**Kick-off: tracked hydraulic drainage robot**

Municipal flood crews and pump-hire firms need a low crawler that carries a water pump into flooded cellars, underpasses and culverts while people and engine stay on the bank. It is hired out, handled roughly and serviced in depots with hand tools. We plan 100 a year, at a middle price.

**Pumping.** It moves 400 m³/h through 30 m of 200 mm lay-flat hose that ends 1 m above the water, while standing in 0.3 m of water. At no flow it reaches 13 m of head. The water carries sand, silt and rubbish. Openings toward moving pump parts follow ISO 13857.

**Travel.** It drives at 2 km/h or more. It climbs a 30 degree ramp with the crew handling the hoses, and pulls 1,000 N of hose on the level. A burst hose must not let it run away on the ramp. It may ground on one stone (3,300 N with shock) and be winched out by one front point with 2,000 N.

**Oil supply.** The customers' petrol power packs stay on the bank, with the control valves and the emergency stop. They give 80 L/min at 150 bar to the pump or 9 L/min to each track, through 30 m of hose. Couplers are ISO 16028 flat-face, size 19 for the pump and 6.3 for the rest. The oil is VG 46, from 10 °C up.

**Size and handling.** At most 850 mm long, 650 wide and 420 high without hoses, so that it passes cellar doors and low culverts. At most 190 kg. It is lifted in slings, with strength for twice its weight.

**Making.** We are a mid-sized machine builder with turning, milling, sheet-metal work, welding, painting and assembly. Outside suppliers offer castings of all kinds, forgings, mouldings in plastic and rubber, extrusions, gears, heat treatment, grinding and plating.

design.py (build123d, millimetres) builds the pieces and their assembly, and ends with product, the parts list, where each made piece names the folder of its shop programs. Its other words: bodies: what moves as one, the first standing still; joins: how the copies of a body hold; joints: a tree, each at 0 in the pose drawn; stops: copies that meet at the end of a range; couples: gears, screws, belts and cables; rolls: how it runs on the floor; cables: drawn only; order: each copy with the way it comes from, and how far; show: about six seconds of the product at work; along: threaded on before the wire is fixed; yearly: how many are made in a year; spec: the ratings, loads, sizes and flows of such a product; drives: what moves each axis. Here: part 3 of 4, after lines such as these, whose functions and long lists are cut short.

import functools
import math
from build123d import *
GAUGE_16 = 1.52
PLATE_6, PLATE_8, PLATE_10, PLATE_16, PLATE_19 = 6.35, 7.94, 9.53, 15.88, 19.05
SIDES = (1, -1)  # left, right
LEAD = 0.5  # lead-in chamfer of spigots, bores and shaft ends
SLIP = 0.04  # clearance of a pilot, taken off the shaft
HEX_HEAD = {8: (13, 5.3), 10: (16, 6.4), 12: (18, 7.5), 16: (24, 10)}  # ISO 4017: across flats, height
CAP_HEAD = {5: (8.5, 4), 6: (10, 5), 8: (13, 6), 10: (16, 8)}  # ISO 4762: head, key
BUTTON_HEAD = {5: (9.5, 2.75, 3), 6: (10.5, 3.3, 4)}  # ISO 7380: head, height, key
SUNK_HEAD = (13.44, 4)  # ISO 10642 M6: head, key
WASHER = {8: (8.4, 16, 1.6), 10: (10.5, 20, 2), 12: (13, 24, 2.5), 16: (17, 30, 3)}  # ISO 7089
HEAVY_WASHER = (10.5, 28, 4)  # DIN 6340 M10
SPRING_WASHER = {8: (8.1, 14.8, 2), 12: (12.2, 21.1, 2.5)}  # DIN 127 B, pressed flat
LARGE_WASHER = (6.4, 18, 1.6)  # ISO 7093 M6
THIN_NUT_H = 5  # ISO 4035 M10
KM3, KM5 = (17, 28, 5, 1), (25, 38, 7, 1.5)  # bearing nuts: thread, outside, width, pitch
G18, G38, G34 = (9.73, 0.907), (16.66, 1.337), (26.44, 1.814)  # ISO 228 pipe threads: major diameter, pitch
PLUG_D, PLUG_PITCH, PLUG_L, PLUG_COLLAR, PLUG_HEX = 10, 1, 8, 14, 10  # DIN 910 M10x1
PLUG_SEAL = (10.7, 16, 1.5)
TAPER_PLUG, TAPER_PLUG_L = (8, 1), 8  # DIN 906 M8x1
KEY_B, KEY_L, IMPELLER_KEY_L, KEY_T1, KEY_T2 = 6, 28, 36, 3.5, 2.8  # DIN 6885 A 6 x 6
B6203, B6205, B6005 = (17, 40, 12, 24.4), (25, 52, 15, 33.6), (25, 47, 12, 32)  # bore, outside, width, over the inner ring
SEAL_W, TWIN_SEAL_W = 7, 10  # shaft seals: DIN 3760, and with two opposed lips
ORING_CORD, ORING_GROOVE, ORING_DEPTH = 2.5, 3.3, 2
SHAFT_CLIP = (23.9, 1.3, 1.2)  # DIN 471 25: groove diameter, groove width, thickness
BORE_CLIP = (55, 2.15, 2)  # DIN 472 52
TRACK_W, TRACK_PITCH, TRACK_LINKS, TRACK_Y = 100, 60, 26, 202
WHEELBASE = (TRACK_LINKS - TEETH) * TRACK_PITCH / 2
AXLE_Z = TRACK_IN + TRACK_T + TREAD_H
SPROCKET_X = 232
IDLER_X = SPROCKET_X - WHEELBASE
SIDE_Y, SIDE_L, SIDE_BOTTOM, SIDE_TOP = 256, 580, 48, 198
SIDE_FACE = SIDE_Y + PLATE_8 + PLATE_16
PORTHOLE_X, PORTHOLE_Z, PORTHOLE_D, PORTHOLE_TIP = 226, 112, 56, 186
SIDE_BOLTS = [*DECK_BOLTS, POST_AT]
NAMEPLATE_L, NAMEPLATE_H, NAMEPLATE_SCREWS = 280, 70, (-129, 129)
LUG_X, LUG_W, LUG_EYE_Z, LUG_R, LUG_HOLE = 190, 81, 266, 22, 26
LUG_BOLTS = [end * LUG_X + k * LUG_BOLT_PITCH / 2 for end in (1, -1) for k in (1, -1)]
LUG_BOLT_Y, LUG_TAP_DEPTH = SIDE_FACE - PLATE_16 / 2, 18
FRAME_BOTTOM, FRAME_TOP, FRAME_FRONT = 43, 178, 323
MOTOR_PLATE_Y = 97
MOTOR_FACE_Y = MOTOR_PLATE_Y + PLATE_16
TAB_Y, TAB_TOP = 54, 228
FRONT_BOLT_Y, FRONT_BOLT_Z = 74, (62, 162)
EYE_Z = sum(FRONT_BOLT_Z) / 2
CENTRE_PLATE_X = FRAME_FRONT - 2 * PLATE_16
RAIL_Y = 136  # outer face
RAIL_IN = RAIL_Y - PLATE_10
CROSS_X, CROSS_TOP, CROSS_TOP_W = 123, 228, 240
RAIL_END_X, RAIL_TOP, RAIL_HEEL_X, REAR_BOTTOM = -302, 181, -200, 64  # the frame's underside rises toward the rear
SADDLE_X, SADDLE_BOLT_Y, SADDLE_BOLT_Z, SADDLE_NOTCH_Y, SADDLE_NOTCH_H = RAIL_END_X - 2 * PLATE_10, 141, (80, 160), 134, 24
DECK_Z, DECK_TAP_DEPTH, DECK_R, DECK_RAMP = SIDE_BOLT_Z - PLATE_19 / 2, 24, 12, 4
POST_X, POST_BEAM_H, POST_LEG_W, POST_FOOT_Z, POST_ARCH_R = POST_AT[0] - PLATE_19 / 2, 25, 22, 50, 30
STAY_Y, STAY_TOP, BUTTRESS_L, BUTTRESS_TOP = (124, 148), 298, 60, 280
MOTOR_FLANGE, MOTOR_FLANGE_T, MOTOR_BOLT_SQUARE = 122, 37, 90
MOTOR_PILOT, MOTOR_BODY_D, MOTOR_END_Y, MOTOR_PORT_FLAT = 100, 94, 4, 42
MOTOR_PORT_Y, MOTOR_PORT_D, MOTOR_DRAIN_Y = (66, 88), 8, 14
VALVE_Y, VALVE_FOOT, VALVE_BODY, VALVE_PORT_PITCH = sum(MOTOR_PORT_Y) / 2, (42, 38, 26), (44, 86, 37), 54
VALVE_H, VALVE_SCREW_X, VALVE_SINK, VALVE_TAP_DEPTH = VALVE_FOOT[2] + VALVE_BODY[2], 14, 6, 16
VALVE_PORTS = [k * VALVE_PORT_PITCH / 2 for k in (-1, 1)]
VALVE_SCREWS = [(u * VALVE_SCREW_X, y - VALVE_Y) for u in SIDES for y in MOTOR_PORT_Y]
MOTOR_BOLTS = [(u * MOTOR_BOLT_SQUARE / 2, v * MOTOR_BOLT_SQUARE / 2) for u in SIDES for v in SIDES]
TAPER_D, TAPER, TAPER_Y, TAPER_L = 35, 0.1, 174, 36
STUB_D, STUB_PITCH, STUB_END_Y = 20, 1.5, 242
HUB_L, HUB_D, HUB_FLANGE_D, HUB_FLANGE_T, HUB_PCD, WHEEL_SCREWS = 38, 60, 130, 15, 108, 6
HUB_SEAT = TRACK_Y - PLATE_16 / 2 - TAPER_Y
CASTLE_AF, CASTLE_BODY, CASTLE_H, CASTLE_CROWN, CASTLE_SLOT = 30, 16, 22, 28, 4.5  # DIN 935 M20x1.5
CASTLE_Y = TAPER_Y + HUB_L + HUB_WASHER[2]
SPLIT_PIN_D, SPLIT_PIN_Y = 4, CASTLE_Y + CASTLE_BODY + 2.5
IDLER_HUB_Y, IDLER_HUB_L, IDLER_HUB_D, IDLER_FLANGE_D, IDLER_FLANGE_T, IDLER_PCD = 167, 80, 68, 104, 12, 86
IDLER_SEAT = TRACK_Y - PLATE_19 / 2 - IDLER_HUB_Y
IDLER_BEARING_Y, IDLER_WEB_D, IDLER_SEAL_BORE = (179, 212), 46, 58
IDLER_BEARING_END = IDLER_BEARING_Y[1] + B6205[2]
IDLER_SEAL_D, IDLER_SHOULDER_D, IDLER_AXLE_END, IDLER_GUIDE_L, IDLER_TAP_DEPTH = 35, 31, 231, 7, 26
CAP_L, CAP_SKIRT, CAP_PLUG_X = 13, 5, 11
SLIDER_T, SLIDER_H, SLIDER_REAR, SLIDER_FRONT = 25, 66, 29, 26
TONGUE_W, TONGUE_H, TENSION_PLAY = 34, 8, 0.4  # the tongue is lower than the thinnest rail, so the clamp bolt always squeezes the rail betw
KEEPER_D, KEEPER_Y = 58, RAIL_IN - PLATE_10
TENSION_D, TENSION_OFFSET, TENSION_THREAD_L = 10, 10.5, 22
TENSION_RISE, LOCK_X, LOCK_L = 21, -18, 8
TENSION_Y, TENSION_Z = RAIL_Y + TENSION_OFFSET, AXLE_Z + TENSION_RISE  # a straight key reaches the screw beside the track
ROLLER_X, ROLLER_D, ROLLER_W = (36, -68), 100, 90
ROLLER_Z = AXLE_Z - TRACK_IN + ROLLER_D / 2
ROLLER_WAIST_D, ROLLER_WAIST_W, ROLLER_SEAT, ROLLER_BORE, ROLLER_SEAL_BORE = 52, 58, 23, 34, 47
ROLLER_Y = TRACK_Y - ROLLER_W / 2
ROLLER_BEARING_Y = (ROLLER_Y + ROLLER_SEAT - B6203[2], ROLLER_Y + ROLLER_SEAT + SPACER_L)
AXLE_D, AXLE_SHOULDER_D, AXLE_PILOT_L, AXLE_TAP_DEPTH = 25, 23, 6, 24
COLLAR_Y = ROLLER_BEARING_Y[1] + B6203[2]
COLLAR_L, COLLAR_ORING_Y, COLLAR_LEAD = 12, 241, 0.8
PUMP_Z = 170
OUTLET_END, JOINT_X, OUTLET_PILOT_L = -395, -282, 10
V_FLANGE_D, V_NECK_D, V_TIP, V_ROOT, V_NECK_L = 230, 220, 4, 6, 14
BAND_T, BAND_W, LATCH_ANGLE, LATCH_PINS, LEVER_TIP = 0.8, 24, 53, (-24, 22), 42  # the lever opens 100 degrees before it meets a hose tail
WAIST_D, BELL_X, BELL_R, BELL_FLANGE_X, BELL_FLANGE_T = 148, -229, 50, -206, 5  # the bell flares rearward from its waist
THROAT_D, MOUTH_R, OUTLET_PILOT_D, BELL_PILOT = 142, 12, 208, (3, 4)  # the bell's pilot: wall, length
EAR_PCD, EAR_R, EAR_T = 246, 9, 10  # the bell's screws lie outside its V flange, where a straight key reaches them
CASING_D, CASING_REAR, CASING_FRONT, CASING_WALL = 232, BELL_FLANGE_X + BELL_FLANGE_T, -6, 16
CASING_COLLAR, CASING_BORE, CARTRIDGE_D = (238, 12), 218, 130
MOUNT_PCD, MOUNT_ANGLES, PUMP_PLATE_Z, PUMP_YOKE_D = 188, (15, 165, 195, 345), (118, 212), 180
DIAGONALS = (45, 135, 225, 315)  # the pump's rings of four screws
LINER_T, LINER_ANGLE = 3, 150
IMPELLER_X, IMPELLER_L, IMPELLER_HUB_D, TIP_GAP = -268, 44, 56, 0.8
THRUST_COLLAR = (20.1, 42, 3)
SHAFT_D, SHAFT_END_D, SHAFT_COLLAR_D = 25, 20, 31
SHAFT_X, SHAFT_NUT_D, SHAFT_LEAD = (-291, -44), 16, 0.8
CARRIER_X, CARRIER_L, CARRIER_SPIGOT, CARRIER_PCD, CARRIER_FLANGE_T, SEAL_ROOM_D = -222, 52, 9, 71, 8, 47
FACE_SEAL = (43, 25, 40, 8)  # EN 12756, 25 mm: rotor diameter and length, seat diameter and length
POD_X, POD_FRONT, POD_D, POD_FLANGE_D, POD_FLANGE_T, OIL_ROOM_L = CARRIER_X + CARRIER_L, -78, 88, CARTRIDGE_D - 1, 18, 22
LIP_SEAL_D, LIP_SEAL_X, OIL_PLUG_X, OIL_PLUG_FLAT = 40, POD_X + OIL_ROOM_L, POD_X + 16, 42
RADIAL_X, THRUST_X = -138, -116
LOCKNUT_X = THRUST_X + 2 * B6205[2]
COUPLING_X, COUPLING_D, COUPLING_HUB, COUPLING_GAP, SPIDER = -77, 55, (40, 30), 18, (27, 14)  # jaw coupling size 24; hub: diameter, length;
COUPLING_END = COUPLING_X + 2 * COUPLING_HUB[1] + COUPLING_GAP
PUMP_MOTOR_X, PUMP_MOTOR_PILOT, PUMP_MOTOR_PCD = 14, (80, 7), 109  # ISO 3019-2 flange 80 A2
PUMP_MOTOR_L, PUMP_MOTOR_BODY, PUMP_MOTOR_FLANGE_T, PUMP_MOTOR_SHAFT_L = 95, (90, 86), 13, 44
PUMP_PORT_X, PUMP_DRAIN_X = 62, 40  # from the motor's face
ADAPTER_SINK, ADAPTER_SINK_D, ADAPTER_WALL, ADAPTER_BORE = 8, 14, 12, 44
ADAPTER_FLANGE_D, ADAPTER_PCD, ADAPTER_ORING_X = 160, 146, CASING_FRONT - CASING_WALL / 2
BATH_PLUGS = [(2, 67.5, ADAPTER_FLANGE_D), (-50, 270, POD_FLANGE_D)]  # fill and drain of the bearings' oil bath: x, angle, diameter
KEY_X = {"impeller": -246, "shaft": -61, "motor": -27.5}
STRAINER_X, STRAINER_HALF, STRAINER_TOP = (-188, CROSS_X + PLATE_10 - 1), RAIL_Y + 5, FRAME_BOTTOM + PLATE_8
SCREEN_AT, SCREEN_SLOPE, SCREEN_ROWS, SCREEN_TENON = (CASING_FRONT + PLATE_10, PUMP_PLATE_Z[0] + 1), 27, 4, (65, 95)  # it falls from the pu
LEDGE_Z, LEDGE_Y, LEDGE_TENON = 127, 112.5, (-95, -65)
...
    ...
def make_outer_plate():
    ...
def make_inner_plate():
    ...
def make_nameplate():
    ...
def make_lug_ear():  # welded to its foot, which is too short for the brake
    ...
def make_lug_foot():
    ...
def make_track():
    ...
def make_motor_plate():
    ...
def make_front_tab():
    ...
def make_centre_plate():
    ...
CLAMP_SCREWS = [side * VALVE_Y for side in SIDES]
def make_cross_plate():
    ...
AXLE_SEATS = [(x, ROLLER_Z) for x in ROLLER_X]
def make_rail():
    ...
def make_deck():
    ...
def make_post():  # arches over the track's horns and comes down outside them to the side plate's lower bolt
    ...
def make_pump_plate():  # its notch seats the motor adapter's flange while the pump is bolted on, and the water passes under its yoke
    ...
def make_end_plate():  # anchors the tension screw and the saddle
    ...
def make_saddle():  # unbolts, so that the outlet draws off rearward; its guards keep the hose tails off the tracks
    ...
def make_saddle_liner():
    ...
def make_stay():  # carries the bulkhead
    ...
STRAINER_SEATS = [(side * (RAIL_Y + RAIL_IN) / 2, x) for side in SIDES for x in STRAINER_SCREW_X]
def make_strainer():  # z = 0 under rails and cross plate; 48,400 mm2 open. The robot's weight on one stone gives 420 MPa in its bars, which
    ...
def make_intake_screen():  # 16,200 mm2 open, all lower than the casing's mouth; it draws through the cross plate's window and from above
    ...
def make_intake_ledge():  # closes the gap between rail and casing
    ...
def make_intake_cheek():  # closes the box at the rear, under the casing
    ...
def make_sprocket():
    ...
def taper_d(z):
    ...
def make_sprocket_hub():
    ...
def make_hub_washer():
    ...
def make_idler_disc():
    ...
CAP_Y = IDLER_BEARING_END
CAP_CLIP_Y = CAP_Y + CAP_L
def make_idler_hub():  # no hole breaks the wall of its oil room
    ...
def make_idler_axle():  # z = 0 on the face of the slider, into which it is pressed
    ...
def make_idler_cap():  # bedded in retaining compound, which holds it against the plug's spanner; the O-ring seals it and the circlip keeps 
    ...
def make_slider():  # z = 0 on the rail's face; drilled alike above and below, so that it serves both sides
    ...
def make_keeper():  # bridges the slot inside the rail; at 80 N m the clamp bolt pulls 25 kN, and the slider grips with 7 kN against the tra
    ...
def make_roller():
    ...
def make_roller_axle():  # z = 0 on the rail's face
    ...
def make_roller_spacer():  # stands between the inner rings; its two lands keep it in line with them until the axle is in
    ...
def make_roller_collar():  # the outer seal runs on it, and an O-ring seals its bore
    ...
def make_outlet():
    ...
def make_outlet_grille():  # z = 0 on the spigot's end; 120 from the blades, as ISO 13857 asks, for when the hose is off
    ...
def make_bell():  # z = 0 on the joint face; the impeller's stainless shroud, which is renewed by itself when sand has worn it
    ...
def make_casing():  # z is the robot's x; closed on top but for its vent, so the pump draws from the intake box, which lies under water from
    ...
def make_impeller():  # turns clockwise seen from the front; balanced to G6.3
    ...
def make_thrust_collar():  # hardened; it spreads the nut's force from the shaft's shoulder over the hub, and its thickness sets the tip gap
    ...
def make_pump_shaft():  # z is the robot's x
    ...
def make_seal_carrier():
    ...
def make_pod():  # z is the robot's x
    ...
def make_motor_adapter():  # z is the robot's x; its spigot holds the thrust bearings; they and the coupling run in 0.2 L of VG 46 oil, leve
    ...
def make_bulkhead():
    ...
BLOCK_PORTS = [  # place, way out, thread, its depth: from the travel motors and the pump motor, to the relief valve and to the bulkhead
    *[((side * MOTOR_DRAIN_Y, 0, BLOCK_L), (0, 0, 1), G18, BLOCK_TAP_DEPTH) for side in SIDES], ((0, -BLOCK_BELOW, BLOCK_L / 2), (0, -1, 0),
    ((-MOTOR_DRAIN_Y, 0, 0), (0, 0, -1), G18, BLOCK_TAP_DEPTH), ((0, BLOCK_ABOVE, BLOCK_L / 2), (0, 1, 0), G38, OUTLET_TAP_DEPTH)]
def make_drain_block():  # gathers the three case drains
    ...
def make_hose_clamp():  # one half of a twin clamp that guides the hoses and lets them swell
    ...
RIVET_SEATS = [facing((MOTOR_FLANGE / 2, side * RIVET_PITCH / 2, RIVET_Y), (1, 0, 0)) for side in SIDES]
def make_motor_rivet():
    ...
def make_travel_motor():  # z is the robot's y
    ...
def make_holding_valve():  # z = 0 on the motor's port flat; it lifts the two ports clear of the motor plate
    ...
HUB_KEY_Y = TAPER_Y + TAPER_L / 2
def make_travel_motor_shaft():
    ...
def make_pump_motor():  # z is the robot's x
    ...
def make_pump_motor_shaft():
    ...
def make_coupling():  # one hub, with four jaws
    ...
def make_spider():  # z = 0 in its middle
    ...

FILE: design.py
def make_band_clamp():  # z = 0 on the joint
    flank = (V_ROOT - V_TIP) / (V_FLANGE_D - V_NECK_D)
    crown, over = V_FLANGE_D + 1, V_FLANGE_D + 1 + 2 * BAND_T
    half = [(crown, V_TIP - flank), (V_NECK_D + 2, V_ROOT - 2 * flank), (V_NECK_D + 2, BAND_W / 2), (V_NECK_D + 2 + 2 * BAND_T, BAND_W / 2), (V_NECK_D + 2 + 2 * BAND_T, V_ROOT - 2 * flank + BAND_T / 2), (over, V_TIP - flank + BAND_T / 2)]
    heel, knee = (x + 4 for x in LATCH_PINS)
    with BuildPart() as band:
        revolve(turned(*half, *[(d, -z) for d, z in half[::-1]]), Axis.Z)
        with Locations((0, over / 2, 0)):  # the toggle: two strap loops, their pins, the wire links and the lever
            for x in LATCH_PINS:
                with Locations((x, -x * x / over - BAND_T / 2, 0)):
                    Box(2 * BAND_T, 7 + x * x / over, V_TIP * 2 - 2, align=(Align.CENTER, Align.MIN, Align.CENTER))
                with Locations((x, 7, 0)):
                    Cylinder(2, BAND_W + 4)
            with Locations(*[(sum(LATCH_PINS) / 2, 7, side * (BAND_W / 2 - 1)) for side in SIDES]):
                Cylinder(1.5, LATCH_PINS[1] - LATCH_PINS[0], rotation=(0, 90, 0))
        extrude(Pos(0, over / 2) * outline((heel, 8.6), (knee, 8.6, 10), (LEVER_TIP, 0), (LEVER_TIP + 0.4, 0.7), (knee + 0.2, 8.6 + BAND_T, 10), (heel, 8.6 + BAND_T)), amount=BAND_W / 2 - 4, both=True)
    return band.part


def make_face_seal_rotor():
    d, length = FACE_SEAL[:2]
    with BuildPart() as rotor:
        coils = [c for k in range(3) for c in groove(d, 4 + 5 * k, d - 7, 2.5)]
        revolve(turned((SHAFT_D - SLIP, 0), (d, 0), *coils, (d, length - 4), (d - 8, length - 4), (d - 8, length), (SHAFT_D + 3, length), (SHAFT_D + 3, length - 8), (SHAFT_D - SLIP, length - 8)), Axis.Z)
    return rotor.part


def ring(bore, outside, t, edge=None):
    with BuildPart() as part:
        revolve(turned((bore, 0), *([(outside, 0, edge), (outside, t, edge)] if edge else [(outside, 0), (outside, t)]), (bore, t)), Axis.Z)
    return part.part


def inner_ring(bearing):
    return ring(bearing[0], bearing[3], bearing[2])


def outer_ring(bearing):
    return ring(bearing[3] + 0.1, bearing[1], bearing[2], 0.3)


def shaft_seal(d, od):
    """DIN 3760, with the air side on z = 0."""
    with BuildPart() as seal:
        revolve(turned((od, 0, LEAD), (od, SEAL_W, LEAD), (od - 4, SEAL_W), (od - 4, 2), (d + 4.5, 2), (d + 4.5, SEAL_W - 0.5), (d + 3, SEAL_W - 0.5), (d, 5), (d + 3, 2), (d + 3, 0)), Axis.Z)
    return seal.part


def twin_seal(d, od):
    """Two opposed sprung lips with grease between them: the outer one keeps water and silt out, the inner one oil in."""
    half = [(od, 0, LEAD), (od - 4, 0), (od - 4, 4), (d + 4.5, 4), (d + 4.5, 0.5), (d + 3, 0.5), (d, 2)]
    with BuildPart() as seal:
        revolve(turned(*half, (d + 3, TWIN_SEAL_W / 2), *[(a, TWIN_SEAL_W - z, *edge) for a, z, *edge in half[::-1]]), Axis.Z)
    return seal.part


def spring_washer(d):
    bore, outside, t = SPRING_WASHER[d]
    with BuildPart() as washer:
        add(ring(bore, outside, t))
        with Locations(Location((outside / 2, 0, t / 2), (30, 0, 0))):
            Box(outside, 0.6, 4 * t, mode=Mode.SUBTRACT)
    return washer.part


def oring(bore):
    """The O-ring in a spigot's groove, for that bore."""
    with BuildPart() as part:
        Torus((bore - 2 * ORING_DEPTH + ORING_CORD) / 2, ORING_CORD / 2)
    return part.part


def circlip(inner, outer, t, lug):
    """An open ring with two plier lugs on the circle lug."""
    with BuildPart() as clip:
        with BuildSketch():
            Circle(outer / 2)
            Circle(inner / 2, mode=Mode.SUBTRACT)
            with Locations(*on_circle(lug, (-102, -78))):
                Circle(2)
                Circle(1, mode=Mode.SUBTRACT)
            Rectangle(3, outer, align=(Align.CENTER, Align.MAX), mode=Mode.SUBTRACT)
        extrude(amount=t)
    return clip.part


def parallel_key(length):
    with BuildPart() as key:
        with BuildSketch():
            SlotOverall(length, KEY_B)
        extrude(amount=KEY_B)
    return key.part


def shank(d, length):
    return turned((0, 0), (d, 0), (d, -length, 0.6), (0, -length))


def hex_bolt(d, length):
    with BuildPart() as bolt:
        add(hexagon(HEX_HEAD[d][0], 0, HEX_HEAD[d][1]))
        revolve(shank(d, length), Axis.Z)
    return bolt.part


def socket_screw(d, length, button=False):
    head, high, key = BUTTON_HEAD[d] if button else (CAP_HEAD[d][0], d, CAP_HEAD[d][1])
    with BuildPart() as screw:
        if button:
            with BuildSketch(Plane.XZ):
                with BuildLine():
                    Polyline((0.6 * key, high), (0, high), (0, 0), (head / 2, 0), (head / 2, 0.4))
                    RadiusArc((0.6 * key, high), (head / 2, 0.4), 0.55 * head)
                make_face()
            revolve(axis=Axis.Z)
        else:
            revolve(turned((0, 0), (head, 0), (head, high, d / 10), (0, high)), Axis.Z)
        revolve(shank(d, length), Axis.Z)
        with BuildSketch(Plane.XY.offset(high)):
            RegularPolygon(key / 2, 6, major_radius=False)
        extrude(amount=-0.55 * high, mode=Mode.SUBTRACT)
    return screw.part


def sunk_screw(d, length):
    head, key = SUNK_HEAD
    with BuildPart() as screw:
        revolve(turned((0, 0), (head, 0), (d, (d - head) / 2), (d, -length, 0.6), (0, -length)), Axis.Z)
        with BuildSketch():
            RegularPolygon(key / 2, 6, major_radius=False)
        extrude(amount=-0.6 * key, mode=Mode.SUBTRACT)
    return screw.part


def nut(d, af, high):
    with BuildPart() as part:
        add(hexagon(af, 0, high))
        Hole(d / 2)
    return part.part


def make_impeller_nut():  # ISO 7040 M16
    with BuildPart() as part:
        add(hexagon(24, 0, 14.8))
        revolve(turned((0, 14.8), (22.6, 14.8), (22.6, 19.6, 1.7), (0, 19.6)), Axis.Z)
        Hole(SHAFT_NUT_D / 2)
    return part.part


def make_castle_nut():
    with BuildPart() as part:
        add(hexagon(CASTLE_AF, 0, CASTLE_BODY))
        Cylinder(CASTLE_CROWN / 2, CASTLE_H, align=(Align.CENTER, Align.CENTER, Align.MIN))
        Hole(STUB_D / 2)
        with Locations((0, 0, CASTLE_BODY)), PolarLocations(0, 3):
            Box(2 * CASTLE_AF, CASTLE_SLOT, CASTLE_H, align=(Align.CENTER, Align.CENTER, Align.MIN), mode=Mode.SUBTRACT)
    return part.part


def make_split_pin():  # along X, with its legs opened round the nut's crown
    r, reach = SPLIT_PIN_D / 2 - 0.15, CASTLE_CROWN / 2 + 0.3
    with BuildPart() as pin:
        Cylinder(r, 2 * reach + 2, rotation=(0, 90, 0))
        with Locations((reach + 3.3, 0, 0)):
            Torus(2.4, 1)
        for side in SIDES:
            with Locations(facing((-reach - 0.6, 0, 0), (-0.3, side, 0))):
                Cylinder(r / 2, 9, align=(Align.CENTER, Align.CENTER, Align.MIN))
    return pin.part


def bearing_nut(size):
    d, outside, width, _ = size
    with BuildPart() as part:
        revolve(turned((d, 0), (d + 7, 0), (outside, 2), (outside, width), (d, width)), Axis.Z)
        with PolarLocations(outside / 2, 4):
            Box(4, 5 if d > 20 else 4, 3 * width, mode=Mode.SUBTRACT)
    return part.part


EYE_L, EYE_COLLAR, EYE_OUTER, EYE_INNER, EYE_H = 27, (35, 12), 63, 35, 62  # DIN 580 M16


def make_eye_bolt():
    wire = (EYE_OUTER - EYE_INNER) / 2
    with BuildPart() as bolt:
        revolve(turned((0, -EYE_L), (16, -EYE_L, 1.2), (16, 0), (EYE_COLLAR[0], 0), (EYE_COLLAR[0], 0.45 * EYE_COLLAR[1]), (0.56 * wire, EYE_COLLAR[1]), (0, EYE_COLLAR[1])), Axis.Z)
        with Locations(Location((0, 0, EYE_H - EYE_OUTER / 2), (90, 0, 0))):
            Torus(EYE_OUTER / 2 - wire / 2, wire / 2)
    return bolt.part


def make_plug():
    with BuildPart() as plug:
        revolve(turned((0, -PLUG_L), (PLUG_D, -PLUG_L, 0.7), (PLUG_D, 0), (PLUG_COLLAR, 0), (PLUG_COLLAR, 3, LEAD), (0, 3)), Axis.Z)
        add(hexagon(PLUG_HEX, 3, 9))
    return plug.part


def headless(d, length, key, tip=None):
    """A socket plug or set screw from z = 0 downward; tip: the diameter and length of a soft point."""
    body = length - (tip[1] if tip else 0)
    with BuildPart() as screw:
        revolve(turned((0, 0), (d, 0, 0.6), (d, -body, 0.6), *([(tip[0], -body), (tip[0], -length)] if tip else []), (0, -length)), Axis.Z)
        with BuildSketch():
            RegularPolygon(key / 2, 6, major_radius=False)
        extrude(amount=-0.45 * length, mode=Mode.SUBTRACT)
    return screw.part


def make_grommet():
    hole, flange, lip = GROMMET
    with BuildPart() as part:
        revolve(turned((HOOD_PIN_D, -lip, 1), (flange, -lip, LEAD), *groove(flange, 0, hole, HOOD_T), (flange, HOOD_T + lip, LEAD), (HOOD_PIN_D, HOOD_T + lip)), Axis.Z)
    return part.part


# ---------------------------------------------------------------- hydraulic fittings, all with G threads and 60 degree cones

def end_length(size):
    return HOSE[size]["nut"] + HOSE_NECK + HOSE[size]["grip"]


def passage(size):
    return HOSE[size]["dn"] - 2.5


def hose_end(size):
    """Swivel nut, from its rim at z = 0, and crimped ferrule."""
    h, end = HOSE[size], end_length(size)
    neck, socket = h["nut"] + HOSE_NECK, end - h["grip"] + 4
    with BuildPart() as part:
        add(hexagon(h["af"], 0, h["nut"]))
        revolve(turned((0, h["nut"]), (h["dn"] + 5, h["nut"]), (h["dn"] + 5, neck), (h["ferrule"], neck, 1.5), (h["ferrule"], end, LEAD), (h["od"], end), (h["od"], socket), (h["dn"], socket), (h["dn"], end - 2), (0, end - 2)), Axis.Z)
        Hole(h["thread"][0] / 2, h["reach"])
        Hole(passage(size) / 2)
    return part.part


def tail_line(k):
    """The middle line of a hose tail, from the floor of its first ferrule; it droops toward -Y."""
    size, _, lead, radius, droop, run, _ = TAILS[k]
    held = HOSE[size]["grip"] - 4
    with BuildLine(mode=Mode.PRIVATE) as line:
        Line((0, 0, 0), (0, 0, held + lead))
        arc = TangentArc((0, 0, held + lead), (0, -radius * (1 - cos(droop)), held + lead + radius * sin(droop)), tangent=(0, 0, 1))
        Line(arc @ 1, arc @ 1 + (arc % 1) * (run + held))
    return line.wire()


def tail_hose(k):
    h = HOSE[TAILS[k][0]]
    with BuildPart() as hose:
        with BuildSketch():
            Circle(h["od"] / 2)
            Circle(h["dn"] / 2, mode=Mode.SUBTRACT)
        sweep(path=tail_line(k))
    return hose.part


def union(size):
    """Bulkhead union; z = 0 under its hexagon. Its long end brings the inner hose's nut out from under the bulkhead's lip."""
    h = HOSE[size]
    with BuildPart() as part:
        revolve(turned((0, -h["long"]), (h["thread"][0], -h["long"], 1), (h["thread"][0], UNION_SHORT, 1), (0, UNION_SHORT)), Axis.Z)
        add(hexagon(h["af"], 0, UNION_HEX))
        Hole(passage(size) / 2)
    return part.part


def elbow(size, rise, leg):
    """Adjustable elbow; its stud points down from z = 0 and its leg toward +X."""
    h, d = HOSE[size], HOSE[size]["thread"][0]
    with BuildPart() as part:
        revolve(turned((0, -STUD_L), (d, -STUD_L, 1), (d, rise), (0, rise)), Axis.Z)
        add(hexagon(h["af"], 0, h["lock"] + 2))
        with Locations((0, 0, rise)):
            Sphere(d / 2 + 2)
            with Locations(Rot(0, 90, 0)):
                Cylinder(d / 2, leg, align=(Align.CENTER, Align.CENTER, Align.MIN))
                Cylinder(passage(size) / 2, leg, align=(Align.CENTER, Align.CENTER, Align.MIN), mode=Mode.SUBTRACT)
            Sphere(passage(size) / 2 + 1, mode=Mode.SUBTRACT)
            Cylinder(passage(size) / 2, rise + STUD_L, align=(Align.CENTER, Align.CENTER, Align.MAX), mode=Mode.SUBTRACT)
    return part.part


def make_return_tee():  # adjustable run tee: the pump motor's elbow, with a G1/8 port in the end of its run
    end = PUMP_ELBOW_RISE + TEE_RUN
    with BuildPart() as tee:
        add([elbow("large", PUMP_ELBOW_RISE, PUMP_ELBOW_LEG), hexagon(22, end - TEE_RUN / 2, end)])
        with Locations((0, 0, end)):
            CounterBoreHole(BLOCK_GALLERY / 2, G18[0] / 2, DRAIN_STUD + 2, TEE_RUN)
    return tee.part


def make_relief_valve():
    with BuildPart() as part:
        revolve(turned((0, -DRAIN_STUD), (G18[0], -DRAIN_STUD, 0.7), (G18[0], 0), (0, 0)), Axis.Z)
        add(hexagon(14, 0, RELIEF_L))
        with Locations((0, 0, RELIEF_L)):
            CounterBoreHole(BLOCK_GALLERY / 2, G18[0] / 2, DRAIN_STUD + 2)
    return part.part


def make_drain_bend():  # G1/8 swivel stud with a 90 degree tail toward +X, crimped to DN5 hose
    with BuildPart() as part:
        revolve(turned((0, -DRAIN_STUD), (G18[0], -DRAIN_STUD, 0.7), (G18[0], DRAIN_RISE), (0, DRAIN_RISE)), Axis.Z)
        add(hexagon(14, 0, 6))
        with Locations(facing((0, 0, DRAIN_RISE), (1, 0, 0))):
            Sphere(DRAIN_OD / 2 + 2)
            Cylinder(DRAIN_OD / 2 + 1.5, DRAIN_END_L, align=(Align.CENTER, Align.CENTER, Align.MIN))
            Cylinder(2, DRAIN_END_L, align=(Align.CENTER, Align.CENTER, Align.MIN), mode=Mode.SUBTRACT)
            Sphere(2.5, mode=Mode.SUBTRACT)
        with Locations((0, 0, DRAIN_RISE)):
            Cylinder(2, DRAIN_RISE + DRAIN_STUD, align=(Align.CENTER, Align.CENTER, Align.MAX), mode=Mode.SUBTRACT)
    return part.part


def make_drain_end():  # G1/8 swivel stud, crimped to DN5 hose
    with BuildPart() as part:
        revolve(turned((0, -DRAIN_STUD), (G18[0], -DRAIN_STUD, 0.7), (G18[0], 9), (DRAIN_OD + 3, 9, LEAD), (DRAIN_OD + 3, DRAIN_END_L, LEAD), (0, DRAIN_END_L)), Axis.Z)
        add(hexagon(14, 0, 6))
        Hole(2)
    return part.part


COUPLERS = {  # ISO 16028 halves, sizes 6.3 and 19, with their male adapters: hexagons (across flats, from, to), then the turned outline, from the hose nut's rim
    ("small", "plug"): ([(24, 1, 27), (19, 29, 50)], [(18, 1), (18, 58, 0.5), (16.1, 58), *groove(16.1, 63, 13, 4), (16.1, 73, 1)]),
    ("small", "socket"): ([(24, 1, 27), (21, 29, 48)], [(19, 1), (19, 49), (27, 49, 2), *groove(27, 58, 25.5, 2), *groove(27, 70, 25.5, 2), (27, 84, 1.5)]),
    ("large", "plug"): ([(36, 10, 19), (36, 21.5, 26.5), (36, 29, 34), (36, 36.5, 41)], [(30, 1), (30, 2), (36, 2, 1), *groove(36, 9, 33, 33), (36, 56, 1), (29.9, 56), *groove(29.9, 61, 26, 5), (29.9, 75, 1.5)]),
    ("large", "socket"): ([(41, 12, 30), (41, 32, 38), (41, 40, 46)], [(30, 1), (30, 2), (43, 2, 2), (43, 11, 1), (38, 11), (38, 49), (46, 49, 1.5), *groove(46, 72, 44, 2), (46, 82, 2)]),
}


def coupler(size, half):
    h, (hexagons, shape) = HOSE[size], COUPLERS[size, half]
    d, end = h["thread"][0], shape[-1][1]
    with BuildPart() as part:
        face = [(h["dn"] + 1, end), (h["dn"] + 1, end - 0.6), (h["dn"], end - 0.6), (h["dn"], end), (0, end)]  # the flush poppet
        revolve(turned((0, end - 12), (passage(size), end - 12), (passage(size), -h["reach"]), (d, -h["reach"], 1), (d, 1), *shape, *face), Axis.Z)
        for af, z0, z1 in hexagons:
            add(hexagon(af, z0, z1) - Cylinder(passage(size) / 2, 3 * end, mode=Mode.PRIVATE))
    return part.part


# ---------------------------------------------------------------- places

def key_place(x, d):
    return facing((d / 2 - KEY_T1, 0, x), (1, 0, 0), (0, 0, 1))


def drive(side, y):
    return outward(side, SPROCKET_X, y, AXLE_Z)


def idler(side, y):
    return facing((IDLER_X, side * y, AXLE_Z), (0, side, 0), (1, 0, 0))


def around(place, d, angles):
    return [place * Pos(x, y) for x, y in on_circle(d, angles)]


def turned_over(place):
    return place * Rot(180, 0, 0)


def tail_start(k):
    """The rim of a tail's first nut, on its union."""
    h = HOSE[TAILS[k][0]]
    return rearward(BULKHEAD_REAR - UNION_SHORT + h["reach"], PORTS[k][0], h["z"]) * Rot(0, 0, -TAILS[k][6])


def tail_place(k):
    return tail_start(k) * Pos(0, 0, HOSE[TAILS[k][0]]["nut"] + HOSE_NECK + 4)


def tail_end(k):
    """The rim of a tail's last nut, facing its coupler."""
    return tail_place(k) * Pos(tail_line(k) @ 1) * Rot(TAILS[k][4], 0, 0) * Pos(0, 0, HOSE[TAILS[k][0]]["nut"] + HOSE_NECK + 4)


def inner_end(k):
    h = HOSE[TAILS[k][0]]
    return crosswise(BULKHEAD_REAR + h["long"] - h["reach"], PORTS[k][0], h["z"])


def tails(size, half=None):
    return [k for k, tail in enumerate(TAILS) if tail[0] == size and half in (None, tail[1])]


ROLLERS = [(side, x) for side in SIDES for x in ROLLER_X]
LUGS = [(side, end * LUG_X) for side in SIDES for end in SIDES]
PUMP_ELBOW_RISE = 2 * PORT_PITCH - PUMP_MOTOR_BODY[0] / 2
VALVES = [Location((SPROCKET_X, side * VALVE_Y, AXLE_Z + MOTOR_PORT_FLAT)) for side in SIDES]
DRAIN_BLOCK = crosswise(BLOCK_X, 0, LINE_Z)
BLOCK_SEATS = [DRAIN_BLOCK * facing(at, out) for at, out, *_ in BLOCK_PORTS]
TRAVEL_ELBOWS = [Location(at, (0, 0, 180)) for at in (*[valve.position + (0, side * y, VALVE_H) for valve, side in zip(VALVES, SIDES) for y in VALVE_PORTS], BLOCK_SEATS[4].position)]
PUMP_ELBOWS = [facing((PUMP_MOTOR_X + PUMP_PORT_X, side * PUMP_MOTOR_BODY[0] / 2, PUMP_Z), (0, side, 0), (-sin(PUMP_ELBOW_LEAN), 0, cos(PUMP_ELBOW_LEAN))) for side in SIDES]
SMALL_ENDS = [*[place * Pos(0, 0, ELBOW_RISE) * Rot(0, 90, 0) * Pos(0, 0, ELBOW_LEG - HOSE["small"]["reach"]) for place in TRAVEL_ELBOWS], *[inner_end(k) for k in tails("small")]]
PUMP_ENDS = [*[place * Pos(0, 0, PUMP_ELBOW_RISE) * Rot(0, 90, 0) * Pos(0, 0, PUMP_ELBOW_LEG - HOSE["pump"]["reach"]) for place in PUMP_ELBOWS], *[inner_end(k) for k in tails("large")]]
DRAIN_ENDS = [*[Location((SPROCKET_X, side * MOTOR_DRAIN_Y, AXLE_Z + MOTOR_PORT_FLAT)) for side in SIDES], *BLOCK_SEATS[:3]]
PUMP_DRAIN = facing((PUMP_MOTOR_X + PUMP_DRAIN_X, 0, PUMP_Z - PUMP_MOTOR_BODY[1] / 2), (0, 0, -1), (1, 0, 0))
DRAIN_BENDS = [PUMP_DRAIN, facing(BLOCK_SEATS[3].position - (RELIEF_L, 0, 0), (-1, 0, 0), (0, -cos(RELIEF_DROOP), -sin(RELIEF_DROOP))),
               facing(PUMP_ELBOWS[1].position - (0, PUMP_ELBOW_RISE + TEE_RUN, 0), (0, -1, 0), (0, 0, 1))]
OIL_PLUGS = [*[outward(side, x, ROLLER_Y, ROLLER_Z) * radial(ROLLER_WAIST_D - 1, 90, ROLLER_W / 2) for side, x in ROLLERS], *[in_pump(0) * radial(d - 1, angle, x) for x, angle, d in BATH_PLUGS]]
PLUGS = [*[idler(side, CAP_CLIP_Y) * Pos(CAP_PLUG_X, 0) for side in SIDES], facing((BLOCK_X + BLOCK_L / 2, -BLOCK_W / 2, LINE_Z), (0, -1, 0)),
         *[facing((OIL_PLUG_X, 0, PUMP_Z + up * OIL_PLUG_FLAT), (0, 0, up)) for up in SIDES]]
STRAINER = facing((0, 0, STRAINER_TOP), (0, 0, -1), (0, 1, 0))
SIDE_SEATS = [outward(side, x, SIDE_FACE, z) for side in SIDES for x, z in SIDE_BOLTS]
MOTOR_SEATS = [drive(side, MOTOR_FACE_Y + MOTOR_FLANGE_T) * Pos(u, v) for side in SIDES for u, v in MOTOR_BOLTS]
TENSION_SEATS = [rearward(RAIL_END_X - PLATE_10, side * TENSION_Y, TENSION_Z) for side in SIDES]
SADDLE_SEATS = [rearward(SADDLE_X, side * SADDLE_BOLT_Y, z) for side in SIDES for z in SADDLE_BOLT_Z]
FRONT_SEATS = [crosswise(FRAME_FRONT, side * FRONT_BOLT_Y, z) for side in SIDES for z in FRONT_BOLT_Z]
LUG_SEATS = [Location((x, side * LUG_BOLT_Y, SIDE_TOP + PLATE_6)) for side in SIDES for x in LUG_BOLTS]
BULKHEAD_SEATS = [rearward(BULKHEAD_REAR, y, z) for y, z in BULKHEAD_BOLTS]
RAIL_SEATS = [inward(side, x, RAIL_IN, z) for side in SIDES for x, z in AXLE_SEATS]
HOSE_CLAMP_SEATS = [Location((CLAMP_X, y, LINE_Z + CLAMP_H)) for y in CLAMP_SCREWS]
PUMP_SEATS = around(in_pump(CASING_FRONT + PLATE_10), MOUNT_PCD, MOUNT_ANGLES)
PUMP_MOTOR_SEATS = around(in_pump(PUMP_MOTOR_X + PUMP_MOTOR_FLANGE_T), PUMP_MOTOR_PCD, (90, 270))


def placed(piece, places, up=0):
    """Copies of a piece at those places, each lifted along its own Z by up."""
    return [place * Pos(0, 0, up) * piece for place in places]


if __name__ == "__main__":
    assembly = Compound(children=[
        # frame
        crosswise(CROSS_X) * make_cross_plate(),  # Cross plate-1
        *placed(make_rail(), [lengthwise(side, RAIL_IN, PLATE_10) for side in SIDES]),  # Rail
        crosswise(CASING_FRONT) * make_pump_plate(),  # Pump plate-1
        facing((SCREEN_AT[0], 0, SCREEN_AT[1]), (sin(SCREEN_SLOPE), 0, cos(SCREEN_SLOPE)), (0, -1, 0)) * make_intake_screen(),  # Intake screen-1
        *placed(make_intake_ledge(), pair(Plane.XY.offset(LEDGE_Z), PLATE_8)),  # Intake ledge
        *placed(make_intake_cheek(), pair(Plane(crosswise(CHEEK_X)), PLATE_8)),  # Intake cheek
        STRAINER * make_strainer(),  # Strainer-1
        *placed(sunk_screw(6, 20), [STRAINER * Pos(y, x) for y, x in STRAINER_SEATS], PLATE_8),  # Strainer screw
        *placed(make_end_plate(), pair(Plane(crosswise(RAIL_END_X - PLATE_10)), PLATE_10)),  # End plate
        crosswise(SADDLE_X) * make_saddle(),  # Saddle-1
        *placed(ring(*WASHER[8]), SADDLE_SEATS),  # Saddle washer
        *placed(hex_bolt(8, 20), SADDLE_SEATS, WASHER[8][2]),  # Saddle bolt
        in_pump(SADDLE_X) * Rot(0, 0, 270 - LINER_ANGLE / 2) * make_saddle_liner(),  # Saddle liner-1
        *placed(make_motor_plate(), [lengthwise(side, MOTOR_PLATE_Y, PLATE_16) for side in SIDES]),  # Motor plate
        *placed(make_front_tab(), pair(Plane(crosswise(FRAME_FRONT - PLATE_16, TAB_Y)), PLATE_16)),  # Front tab
        *placed(make_deck(), [Location((0, side * RAIL_Y, DECK_Z), (0, 0, 90 - 90 * side)) for side in SIDES]),  # Deck
        *placed(make_post(), pair(Plane(crosswise(POST_X)), PLATE_19)),  # Post
        *placed(make_stay(), pair(Plane(crosswise(BULKHEAD_X, sum(STAY_Y) / 2)), PLATE_10)),  # Stay
        *placed(make_hood_pin(), [crosswise(FRAME_FRONT, side * FRONT_BOLT_Y, HOOD_PIN_Z) for side in SIDES]),  # Hood pin
        crosswise(CENTRE_PLATE_X) * make_centre_plate(),  # Centre plate-1
        *placed(ring(*WASHER[16]), FRONT_SEATS),  # Washer M16
        *placed(hex_bolt(16, 35), FRONT_SEATS, WASHER[16][2]),  # Front bolt
        *placed(make_eye_bolt(), [crosswise(FRAME_FRONT, side * FRONT_BOLT_Y, EYE_Z) for side in SIDES]),  # Towing eye
        # travel drives
        *placed(make_travel_motor(), [drive(side, 0) for side in SIDES]),  # Travel motor
        *placed(make_travel_motor_shaft(), [drive(side, 0) for side in SIDES]),  # Travel motor shaft
        *placed(make_motor_rivet(), [drive(side, 0) * seat for side in SIDES for seat in RIVET_SEATS]),  # Motor rivet
        *placed(make_holding_valve(), VALVES),  # Holding valve
        *placed(socket_screw(6, 70), [valve * Pos(x, y) for valve in VALVES for x, y in VALVE_SCREWS], VALVE_H - VALVE_SINK),  # Valve screw
        *placed(ring(*WASHER[12]), MOTOR_SEATS + SIDE_SEATS),  # Washer M12
        *placed(hex_bolt(12, 55), MOTOR_SEATS, WASHER[12][2]),  # Motor bolt
        *placed(parallel_key(KEY_L), [*[drive(side, 0) * key_place(HUB_KEY_Y, taper_d(TAPER_L / 2)) for side in SIDES], *[in_pump(x) * key_place(KEY_X[key], SHAFT_END_D) for key, x in (("shaft", 0), ("motor", PUMP_MOTOR_X))]]),  # Key
        *placed(make_sprocket_hub(), [drive(side, TAPER_Y) for side in SIDES]),  # Sprocket hub
        *placed(make_sprocket(), [drive(side, TAPER_Y + HUB_SEAT) for side in SIDES]),  # Sprocket
        *placed(socket_screw(10, 30), [p for side in SIDES for p in around(drive(side, TRACK_Y + PLATE_16 / 2), HUB_PCD, WHEEL_SCREWS)]),  # Sprocket screw
        *placed(make_hub_washer(), [drive(side, TAPER_Y + HUB_L) for side in SIDES]),  # Hub washer
        *placed(make_castle_nut(), [drive(side, CASTLE_Y) for side in SIDES]),  # Castle nut
        *placed(make_split_pin(), [drive(side, SPLIT_PIN_Y) for side in SIDES]),  # Split pin

        # rollers
        *placed(make_roller_axle(), [outward(side, x, RAIL_Y, ROLLER_Z) for side, x in ROLLERS]),  # Roller axle
        *placed(ring(*HEAVY_WASHER), RAIL_SEATS),  # Heavy washer M10
        *placed(hex_bolt(10, 25), RAIL_SEATS, HEAVY_WASHER[2]),  # Axle bolt
        *placed(make_roller(), [outward(side, x, ROLLER_Y, ROLLER_Z) for side, x in ROLLERS]),  # Roller
        *placed(outer_ring(B6203), [outward(side, x, y, ROLLER_Z) for side, x in ROLLERS for y in ROLLER_BEARING_Y]),  # Roller bearing outer
        *placed(inner_ring(B6203), [outward(side, x, y, ROLLER_Z) for side, x in ROLLERS for y in ROLLER_BEARING_Y]),  # Roller bearing inner
        *placed(twin_seal(AXLE_D, ROLLER_SEAL_BORE), [p for side, x in ROLLERS for p in (outward(side, x, ROLLER_Y + LEAD, ROLLER_Z), inward(side, x, ROLLER_Y + ROLLER_W - LEAD, ROLLER_Z))]),  # Roller seal
        *placed(make_roller_spacer(), [outward(side, x, ROLLER_Y + ROLLER_SEAT, ROLLER_Z) for side, x in ROLLERS]),  # Roller spacer
        *placed(make_roller_collar(), [outward(side, x, COLLAR_Y, ROLLER_Z) for side, x in ROLLERS]),  # Roller collar
        *placed(bearing_nut(KM3), [outward(side, x, COLLAR_Y + COLLAR_L, ROLLER_Z) for side, x in ROLLERS]),  # Roller nut
        *placed(oring(B6203[0]), [outward(side, x, COLLAR_ORING_Y, ROLLER_Z) for side, x in ROLLERS]),  # O-ring 13
        *placed(headless(TAPER_PLUG[0], TAPER_PLUG_L, 4), OIL_PLUGS),  # Oil plug
        # idlers and tensioners
        *placed(make_slider(), [idler(side, RAIL_Y) for side in SIDES]),  # Slider
        *placed(make_idler_axle(), [idler(side, RAIL_Y + SLIDER_T) for side in SIDES]),  # Idler axle
        *placed(make_keeper(), [idler(side, KEEPER_Y) for side in SIDES]),  # Keeper
        *placed(hex_bolt(16, 35), [inward(side, IDLER_X, KEEPER_Y, AXLE_Z) for side in SIDES]),  # Clamp bolt
        *placed(socket_screw(TENSION_D, 80), TENSION_SEATS, WASHER[TENSION_D][2]),  # Tension screw
        *placed(nut(TENSION_D, HEX_HEAD[TENSION_D][0], THIN_NUT_H), [crosswise(RAIL_END_X + TENSION_PLAY, side * TENSION_Y, TENSION_Z) for side in SIDES]),  # Tension nut
        *placed(headless(6, LOCK_L, 3, tip=(2.9, 1.4)), [Location((IDLER_X + LOCK_X, side * TENSION_Y, TENSION_Z + TENSION_D / 2 + LOCK_L)) for side in SIDES]),  # Lock screw
        *placed(make_idler_hub(), [idler(side, IDLER_HUB_Y) for side in SIDES]),  # Idler hub
        *placed(make_idler_disc(), [idler(side, IDLER_HUB_Y + IDLER_SEAT) for side in SIDES]),  # Idler disc
        *placed(socket_screw(8, 30), [p for side in SIDES for p in around(idler(side, TRACK_Y + PLATE_19 / 2), IDLER_PCD, WHEEL_SCREWS)]),  # Idler screw
        *placed(outer_ring(B6205), [idler(side, y) for side in SIDES for y in IDLER_BEARING_Y]),  # Idler bearing outer
        *placed(inner_ring(B6205), [idler(side, y) for side in SIDES for y in IDLER_BEARING_Y]),  # Idler bearing inner
        *placed(twin_seal(IDLER_SEAL_D, IDLER_SEAL_BORE), [idler(side, IDLER_HUB_Y + LEAD) for side in SIDES]),  # Idler seal
        *placed(circlip(SHAFT_CLIP[0], SHAFT_CLIP[0] + 6, SHAFT_CLIP[2], SHAFT_CLIP[0] + 6), [idler(side, IDLER_BEARING_END) for side in SIDES]),  # Axle circlip
        *placed(make_idler_cap(), [idler(side, CAP_Y) for side in SIDES]),  # Idler cap
        *placed(circlip(BORE_CLIP[0] - 9, BORE_CLIP[0], BORE_CLIP[2], BORE_CLIP[0] - 9), [idler(side, CAP_CLIP_Y) for side in SIDES]),  # Cap circlip
        *placed(oring(B6205[1]), [*[idler(side, CAP_Y + (CAP_SKIRT + CAP_L) / 2) for side in SIDES], in_pump(POD_X + CARRIER_SPIGOT / 2), in_pump((LOCKNUT_X + POD_FRONT) / 2 - 0.5)]),  # O-ring 48
        *placed(ring(*PLUG_SEAL), PLUGS),  # Plug seal
        *placed(make_plug(), PLUGS, PLUG_SEAL[2]),  # Plug
        *placed(make_track(), [facing((SPROCKET_X - WHEELBASE / 2, side * TRACK_Y, AXLE_Z), (0, -1, 0), (1, 0, 0)) for side in SIDES]),  # Track
        # side plates
        *placed(make_inner_plate(), [lengthwise(side, SIDE_Y, PLATE_8) for side in SIDES]),  # Inner plate
        *placed(make_outer_plate(), [lengthwise(side, SIDE_Y + PLATE_8, PLATE_16) for side in SIDES]),  # Outer plate
        *placed(spring_washer(12), SIDE_SEATS, WASHER[12][2]),  # Spring washer M12
        *placed(hex_bolt(12, 50), SIDE_SEATS, WASHER[12][2] + SPRING_WASHER[12][2]),  # Side bolt
        *placed(make_nameplate(), [outward(side, 0, SIDE_FACE, PORTHOLE_Z) for side in SIDES]),  # Nameplate
        *placed(socket_screw(5, 10, button=True), [outward(side, x, SIDE_FACE + GAUGE_16, PORTHOLE_Z) for side in SIDES for x in NAMEPLATE_SCREWS]),  # Button screw M5
        *placed(make_lug_foot(), [Location((x, side * SIDE_Y, SIDE_TOP), (0, 0, 90 - 90 * side)) for side, x in LUGS]),  # Lug foot
        *placed(make_lug_ear(), [outward(side, x, SIDE_Y, SIDE_TOP + PLATE_6) for side, x in LUGS]),  # Lug ear
        *placed(ring(*WASHER[8]), LUG_SEATS + BULKHEAD_SEATS),  # Washer M8
        *placed(spring_washer(8), LUG_SEATS, WASHER[8][2]),  # Spring washer M8
        *placed(hex_bolt(8, 25), LUG_SEATS, WASHER[8][2] + SPRING_WASHER[8][2]),  # Lug bolt
        # pump
        in_pump(0) * make_casing(),  # Casing-1
        in_pump(JOINT_X) * make_bell(),  # Bell-1
        *placed(socket_screw(6, 16), around(turned_over(in_pump(BELL_FLANGE_X)), EAR_PCD, DIAGONALS)),  # Bell screw
        in_pump(JOINT_X) * make_outlet(),  # Outlet-1
        in_pump(OUTLET_END) * make_outlet_grille(),  # Outlet grille-1
        in_pump(JOINT_X + OUTLET_PILOT_L / 2) * oring(OUTLET_PILOT_D),  # O-ring 204-1
        in_pump(JOINT_X) * Rot(0, 0, -LATCH_ANGLE) * make_band_clamp(),  # Band clamp-1
        in_pump(0) * make_pod(),  # Pod-1
        in_pump(0) * make_pump_shaft(),  # Pump shaft-1
        in_pump(RADIAL_X) * outer_ring(B6005),  # Radial bearing outer-1
        in_pump(RADIAL_X) * inner_ring(B6005),  # Radial bearing inner-1
        *placed(outer_ring(B6205), [in_pump(THRUST_X + k * B6205[2]) for k in range(2)]),  # Thrust bearing outer
        *placed(inner_ring(B6205), [in_pump(THRUST_X + k * B6205[2]) for k in range(2)]),  # Thrust bearing inner
        in_pump(LOCKNUT_X) * bearing_nut(KM5),  # Bearing nut-1
        turned_over(in_pump(LIP_SEAL_X + SEAL_W)) * shaft_seal(SHAFT_D, LIP_SEAL_D),  # Pump lip seal-1
        in_pump(CARRIER_X) * make_seal_carrier(),  # Seal carrier-1
        *placed(socket_screw(5, 16), around(turned_over(in_pump(POD_X - CARRIER_FLANGE_T)), CARRIER_PCD, DIAGONALS)),  # Carrier screw
        in_pump(IMPELLER_X + IMPELLER_L + FACE_SEAL[1]) * ring(SHAFT_D + 2, FACE_SEAL[2] + SLIP, FACE_SEAL[3], LEAD),  # Face seal seat-1
        in_pump(IMPELLER_X + IMPELLER_L) * make_face_seal_rotor(),  # Face seal rotor-1
        in_pump(IMPELLER_X + IMPELLER_L - THRUST_COLLAR[2]) * make_thrust_collar(),  # Thrust collar-1
        in_pump(IMPELLER_X) * make_impeller(),  # Impeller-1
        in_pump(0) * key_place(KEY_X["impeller"], SHAFT_END_D) * parallel_key(IMPELLER_KEY_L),  # Impeller key-1
        turned_over(in_pump(IMPELLER_X)) * ring(*WASHER[16]),  # Impeller washer-1
        turned_over(in_pump(IMPELLER_X - WASHER[16][2])) * make_impeller_nut(),  # Impeller nut-1
        in_pump(0) * make_motor_adapter(),  # Motor adapter-1
        *placed(socket_screw(8, 100), around(in_pump(PUMP_MOTOR_X - ADAPTER_SINK), PUMP_MOTOR_PCD, DIAGONALS)),  # Adapter screw
        in_pump(ADAPTER_ORING_X) * oring(CARTRIDGE_D),  # O-ring 126-1
        *placed(socket_screw(6, 35), around(in_pump(PUMP_MOTOR_X), ADAPTER_PCD, DIAGONALS)),  # Flange screw
        *placed(make_coupling(), [in_pump(COUPLING_X), turned_over(in_pump(COUPLING_END))]),  # Coupling
        in_pump((COUPLING_X + COUPLING_END) / 2) * make_spider(),  # Coupling spider-1
        in_pump(PUMP_MOTOR_X) * make_pump_motor(),  # Pump motor-1
        in_pump(PUMP_MOTOR_X) * make_pump_motor_shaft(),  # Pump motor shaft-1
        in_pump(PUMP_MOTOR_X - PUMP_MOTOR_PILOT[1] / 2) * oring(PUMP_MOTOR_PILOT[0]),  # O-ring 76-1
        *placed(socket_screw(10, 30), PUMP_MOTOR_SEATS),  # Pump motor screw
        *placed(ring(*WASHER[10]), PUMP_SEATS + TENSION_SEATS),  # Washer M10
        *placed(socket_screw(10, 30), PUMP_SEATS, WASHER[10][2]),  # Pump bolt
        # oil lines
        Location() * make_bulkhead(),  # Bulkhead-1
        *placed(hex_bolt(8, 16), BULKHEAD_SEATS, WASHER[8][2]),  # Bulkhead bolt
        *placed(union("small"), [rearward(BULKHEAD_REAR, PORTS[k][0], HOSE["small"]["z"]) for k in tails("small")]),  # Small union
        *placed(union("large"), [rearward(BULKHEAD_REAR, PORTS[k][0], HOSE["large"]["z"]) for k in tails("large")]),  # Large union
        *placed(nut(G38[0], HOSE["small"]["af"], HOSE["small"]["lock"]), [crosswise(BULKHEAD_X, PORTS[k][0], HOSE["small"]["z"]) for k in tails("small")]),  # Small lock nut
        *placed(nut(G34[0], HOSE["large"]["af"], HOSE["large"]["lock"]), [crosswise(BULKHEAD_X, PORTS[k][0], HOSE["large"]["z"]) for k in tails("large")]),  # Large lock nut
        *placed(elbow("small", ELBOW_RISE, ELBOW_LEG), TRAVEL_ELBOWS),  # Travel elbow
        PUMP_ELBOWS[0] * elbow("large", PUMP_ELBOW_RISE, PUMP_ELBOW_LEG),  # Pump elbow-1
        PUMP_ELBOWS[1] * make_return_tee(),  # Return tee-1
        DRAIN_BLOCK * make_drain_block(),  # Drain block-1
        *placed(socket_screw(6, 40), [crosswise(BLOCK_X + BLOCK_L, side * BLOCK_SCREW_Y, LINE_Z + BLOCK_SCREW_Z) for side in SIDES]),  # Block screw
        BLOCK_SEATS[3] * make_relief_valve(),  # Case relief valve-1
        *placed(make_drain_bend(), DRAIN_BENDS),  # Drain hose bend
        *placed(make_drain_end(), DRAIN_ENDS),  # Drain hose end
        *placed(make_hose_clamp(), [crosswise(CLAMP_X, y, LINE_Z) * Rot(0, 0, turn) for y in CLAMP_SCREWS for turn in (180, 0)]),  # Hose clamp
        *placed(ring(*LARGE_WASHER), HOSE_CLAMP_SEATS),  # Clamp washer
        *placed(socket_screw(6, 40), HOSE_CLAMP_SEATS, LARGE_WASHER[2]),  # Clamp screw
        *placed(hose_end("small"), SMALL_ENDS + [p for k in tails("small") for p in (tail_start(k), turned_over(tail_end(k)))]),  # Small hose end
        *placed(hose_end("pump"), PUMP_ENDS),  # Pump hose end
        *placed(hose_end("large"), [p for k in tails("large") for p in (tail_start(k), turned_over(tail_end(k)))]),  # Large hose end
        tail_place(0) * tail_hose(0),  # Tail A-1
        tail_place(1) * tail_hose(1),  # Tail B-1
        tail_place(2) * tail_hose(2),  # Tail C-1
        tail_place(3) * tail_hose(3),  # Tail D-1
        tail_place(4) * tail_hose(4),  # Tail E-1
        tail_place(5) * tail_hose(5),  # Tail F-1
        tail_place(6) * tail_hose(6),  # Tail G-1
        *placed(coupler("small", "plug"), [tail_end(k) for k in tails("small", "plug")]),  # Small plug
        *placed(coupler("small", "socket"), [tail_end(k) for k in tails("small", "socket")]),  # Small socket
        *placed(coupler("large", "plug"), [tail_end(k) for k in tails("large", "plug")]),  # Large plug
        *placed(coupler("large", "socket"), [tail_end(k) for k in tails("large", "socket")]),  # Large socket
        # hood
        Pos(0, 0, HOOD_GAP) * make_hood_top(),  # Hood top-1
        Location() * make_hood_side_left(),  # Hood side left-1
        Location() * make_hood_side_right(),  # Hood side right-1
        Pos(HOOD_GAP, 0, 0) * make_hood_nose(),  # Hood nose-1
        Location() * make_hood_tray(),  # Hood tray-1
        Location(RECESS_BACK.offset(-HOOD_GAP)) * make_hood_tray_wall(),  # Hood tray wall-1
        Pos(-SHOULDER_GAP, SHOULDER_GAP, 0) * make_hood_shoulder_left(),  # Hood shoulder left-1
        Pos(-SHOULDER_GAP, -SHOULDER_GAP, 0) * make_hood_shoulder_right(),  # Hood shoulder right-1
        *placed(make_hood_tail_side(), pair(TAIL_SIDE, HOOD_T)),  # Hood tail side
        *placed(make_hood_gusset(), pair(TAIL_END, HOOD_T)),  # Hood gusset
        Pos(BRACKET_X, 0, 0) * make_hood_bracket(),  # Hood bracket-1
        *placed(make_grommet(), [crosswise(BRACKET_X, side * FRONT_BOLT_Y, HOOD_PIN_Z) for side in SIDES]),  # Grommet
        *placed(socket_screw(6, 8, button=True), [Location(HOOD_SEAT) * Pos(0, side * HOOD_SCREW_Y) for side in SIDES], HOOD_T),  # Hood screw
    ])


# ---------------------------------------------------------------- the product

RED, YELLOW, BLACK, ZINC, STAINLESS = "#f03424 paint", "#ffdc1e paint", "black paint", "zinc steel", "stainless steel"
S235, DC01, C45, AISI_304, AISI_316, ALU = "mild steel S235", "steel DC01", "steel C45", "stainless steel 304", "stainless steel 316", "aluminium 6061-T6"
MADE = {
    **{name: (S235, BLACK) for name in ("Cross plate", "Rail", "Pump plate", "End plate", "Motor plate", "Front tab", "Deck", "Post", "Stay", "Hood pin", "Intake screen", "Intake ledge", "Intake cheek")}, "Saddle": ("structural steel S355", BLACK),
    **{f"Hood {name}": (DC01, RED) for name in ("top", "side left", "side right", "nose", "tray", "tray wall", "shoulder left", "shoulder right", "tail side", "gusset", "bracket")},
    **{name: ("wear steel 450 HB", BLACK) for name in ("Sprocket", "Idler disc", "Strainer")}, **{name: (C45, BLACK) for name in ("Sprocket hub", "Roller", "Idler hub", "Idler cap")},
    **{name: (C45, ZINC) for name in ("Hub washer", "Slider")}, "Keeper": ("structural steel S355", ZINC), "Roller spacer": ("free-cutting steel 11SMnPb30", "bright steel"),
    **{name: ("stainless steel 420", STAINLESS) for name in ("Roller axle", "Roller collar", "Idler axle", "Thrust collar")}, **{name: (AISI_304, STAINLESS) for name in ("Outlet", "Outlet grille", "Bell", "Impeller")},
    **{name: (ALU, "aluminium") for name in ("Pod", "Seal carrier", "Motor adapter", "Drain block")},
    "Inner plate": (S235, YELLOW), "Outer plate": (S235, YELLOW), "Lug ear": (S235, "#d81e2c paint"), "Lug foot": (S235, "#d81e2c paint"), "Centre plate": (S235, "#ff5a14 paint"),
    "Nameplate": (AISI_304, "#857a66 stainless steel"), "Bulkhead": (S235, ZINC), "Casing": ("aluminium A356", "#a8aaac paint"), "Pump shaft": ("stainless steel 420", STAINLESS),
    "Saddle liner": ("rubber EPDM", "black rubber"), "Hose clamp": ("acetal (POM)", "black plastic"),
}


def thread(male, size, start, end):
    return {"male": male, "d": size[0], "pitch": size[1], "from": [0, 0, start] if not isinstance(start, list) else start, "to": [0, 0, end] if not isinstance(end, list) else end}


def bought(name, grams, finish=ZINC, material="steel", threads=(), **more):
    return {"bought": name, "grams": grams, "finish": finish, "material": material, **({"threads": list(threads)} if threads else {}), **more}


def rubber(name, grams, **more):
    return bought(name, grams, "black rubber", "rubber NBR", **more)


def drain_port(z):
    return thread(False, G18, z, z - DRAIN_STUD - 2)


def fittings(size, word, inch, coupling, grams):
    """The unions, nuts, hose ends and couplers of one size of oil line."""
    h, size_of = HOSE[size], HOSE[size]["thread"]
    return {
        f"{word} union": bought(f"bulkhead union G{inch}, 60 degree cones", grams, threads=[thread(True, size_of, 0, -h["long"]), thread(True, size_of, UNION_HEX, UNION_SHORT)]),
        f"{word} lock nut": bought(f"hex lock nut G{inch}", grams // 8, threads=[thread(False, size_of, 0, h["lock"])]),
        f"{word} hose end": bought(f"crimped hose end with G{inch} swivel nut", grams, threads=[thread(False, size_of, 0, h["reach"])]),
        **{f"{word} {half}": bought(f"flat-face quick coupler {half} ISO 16028, size {coupling}, with G{inch} adapter", round(grams * share), threads=[thread(True, size_of, 0, -h["reach"])]) for half, share in (("plug", 2.6), ("socket", 4.5))},
    }


TRAVEL_MOTOR = "orbital hydraulic wheel motor 125 cm3, 175 bar, 1:10 taper shaft 35, shaft seal for 25 bar in the case"
PUMP_MOTOR = "hydraulic gear motor 30 cm3, 210 bar, 3000 rpm, flange ISO 3019-2 80 A2, with anti-cavitation check valve, shaft seal for 25 bar in the case"
FACE_SEAL_NAME = "mechanical face seal 25 mm, silicon carbide, NBR bellows"
THRUST_BEARING = "angular contact ball bearing 7205 BE, 25 x 52 x 15, universally matched"
PUMP_ELBOW_THREADS = [thread(True, G34, 0, -STUD_L), thread(True, G34, *[[a, 0, PUMP_ELBOW_RISE] for a in (PUMP_ELBOW_LEG - STUD_L, PUMP_ELBOW_LEG)])]
TAIL_NAMES = [f"Tail {letter}" for letter in "ABCDEFG"]
BOUGHT = {
    **{name: {"bought": size, **({"finish": ZINC} if "ISO4762" in size else {})} for name, size in {
        "Front bolt": "ISO4017 M16x35", "Clamp bolt": "ISO4017 M16x35", "Motor bolt": "ISO4017 M12x55", "Side bolt": "ISO4017 M12x50", "Axle bolt": "ISO4017 M10x25",
        "Pump bolt": "ISO4762 M10x30", "Lug bolt": "ISO4017 M8x25", "Bulkhead bolt": "ISO4017 M8x16", "Sprocket screw": "ISO4762 M10x30", "Pump motor screw": "ISO4762 M10x30", "Idler screw": "ISO4762 M8x30",
        "Block screw": "ISO4762 M6x40", "Clamp screw": "ISO4762 M6x40", "Valve screw": "ISO4762 M6x70",
        "Washer M16": "ISO7089 M16", "Washer M12": "ISO7089 M12", "Washer M10": "ISO7089 M10", "Washer M8": "ISO7089 M8", "Tension nut": "ISO4035 M10",
        "O-ring 13": "ORING 13x2.5", "O-ring 48": "ORING 48x2.5", "O-ring 76": "ORING 76x2.5", "O-ring 126": "ORING 126x2.5", "O-ring 204": "ORING 204x2.5",
        **{f"{name} bearing {part}": f"BEARING {size}" for name, size in (("Roller", 6203), ("Idler", 6205), ("Radial", 6005)) for part in ("inner", "outer")}}.items()},
    **{name: {"bought": size, "finish": STAINLESS, "material": AISI_316} for name, size in {
        "Hood screw": "ISO7380 M6x8", "Button screw M5": "ISO7380 M5x10", "Adapter screw": "ISO4762 M8x100", "Carrier screw": "ISO4762 M5x16", "Impeller washer": "ISO7089 M16", "Impeller nut": "ISO7040 M16",
        "Bell screw": "ISO4762 M6x16", "Flange screw": "ISO4762 M6x35", "Strainer screw": "ISO10642 M6x20"}.items()},
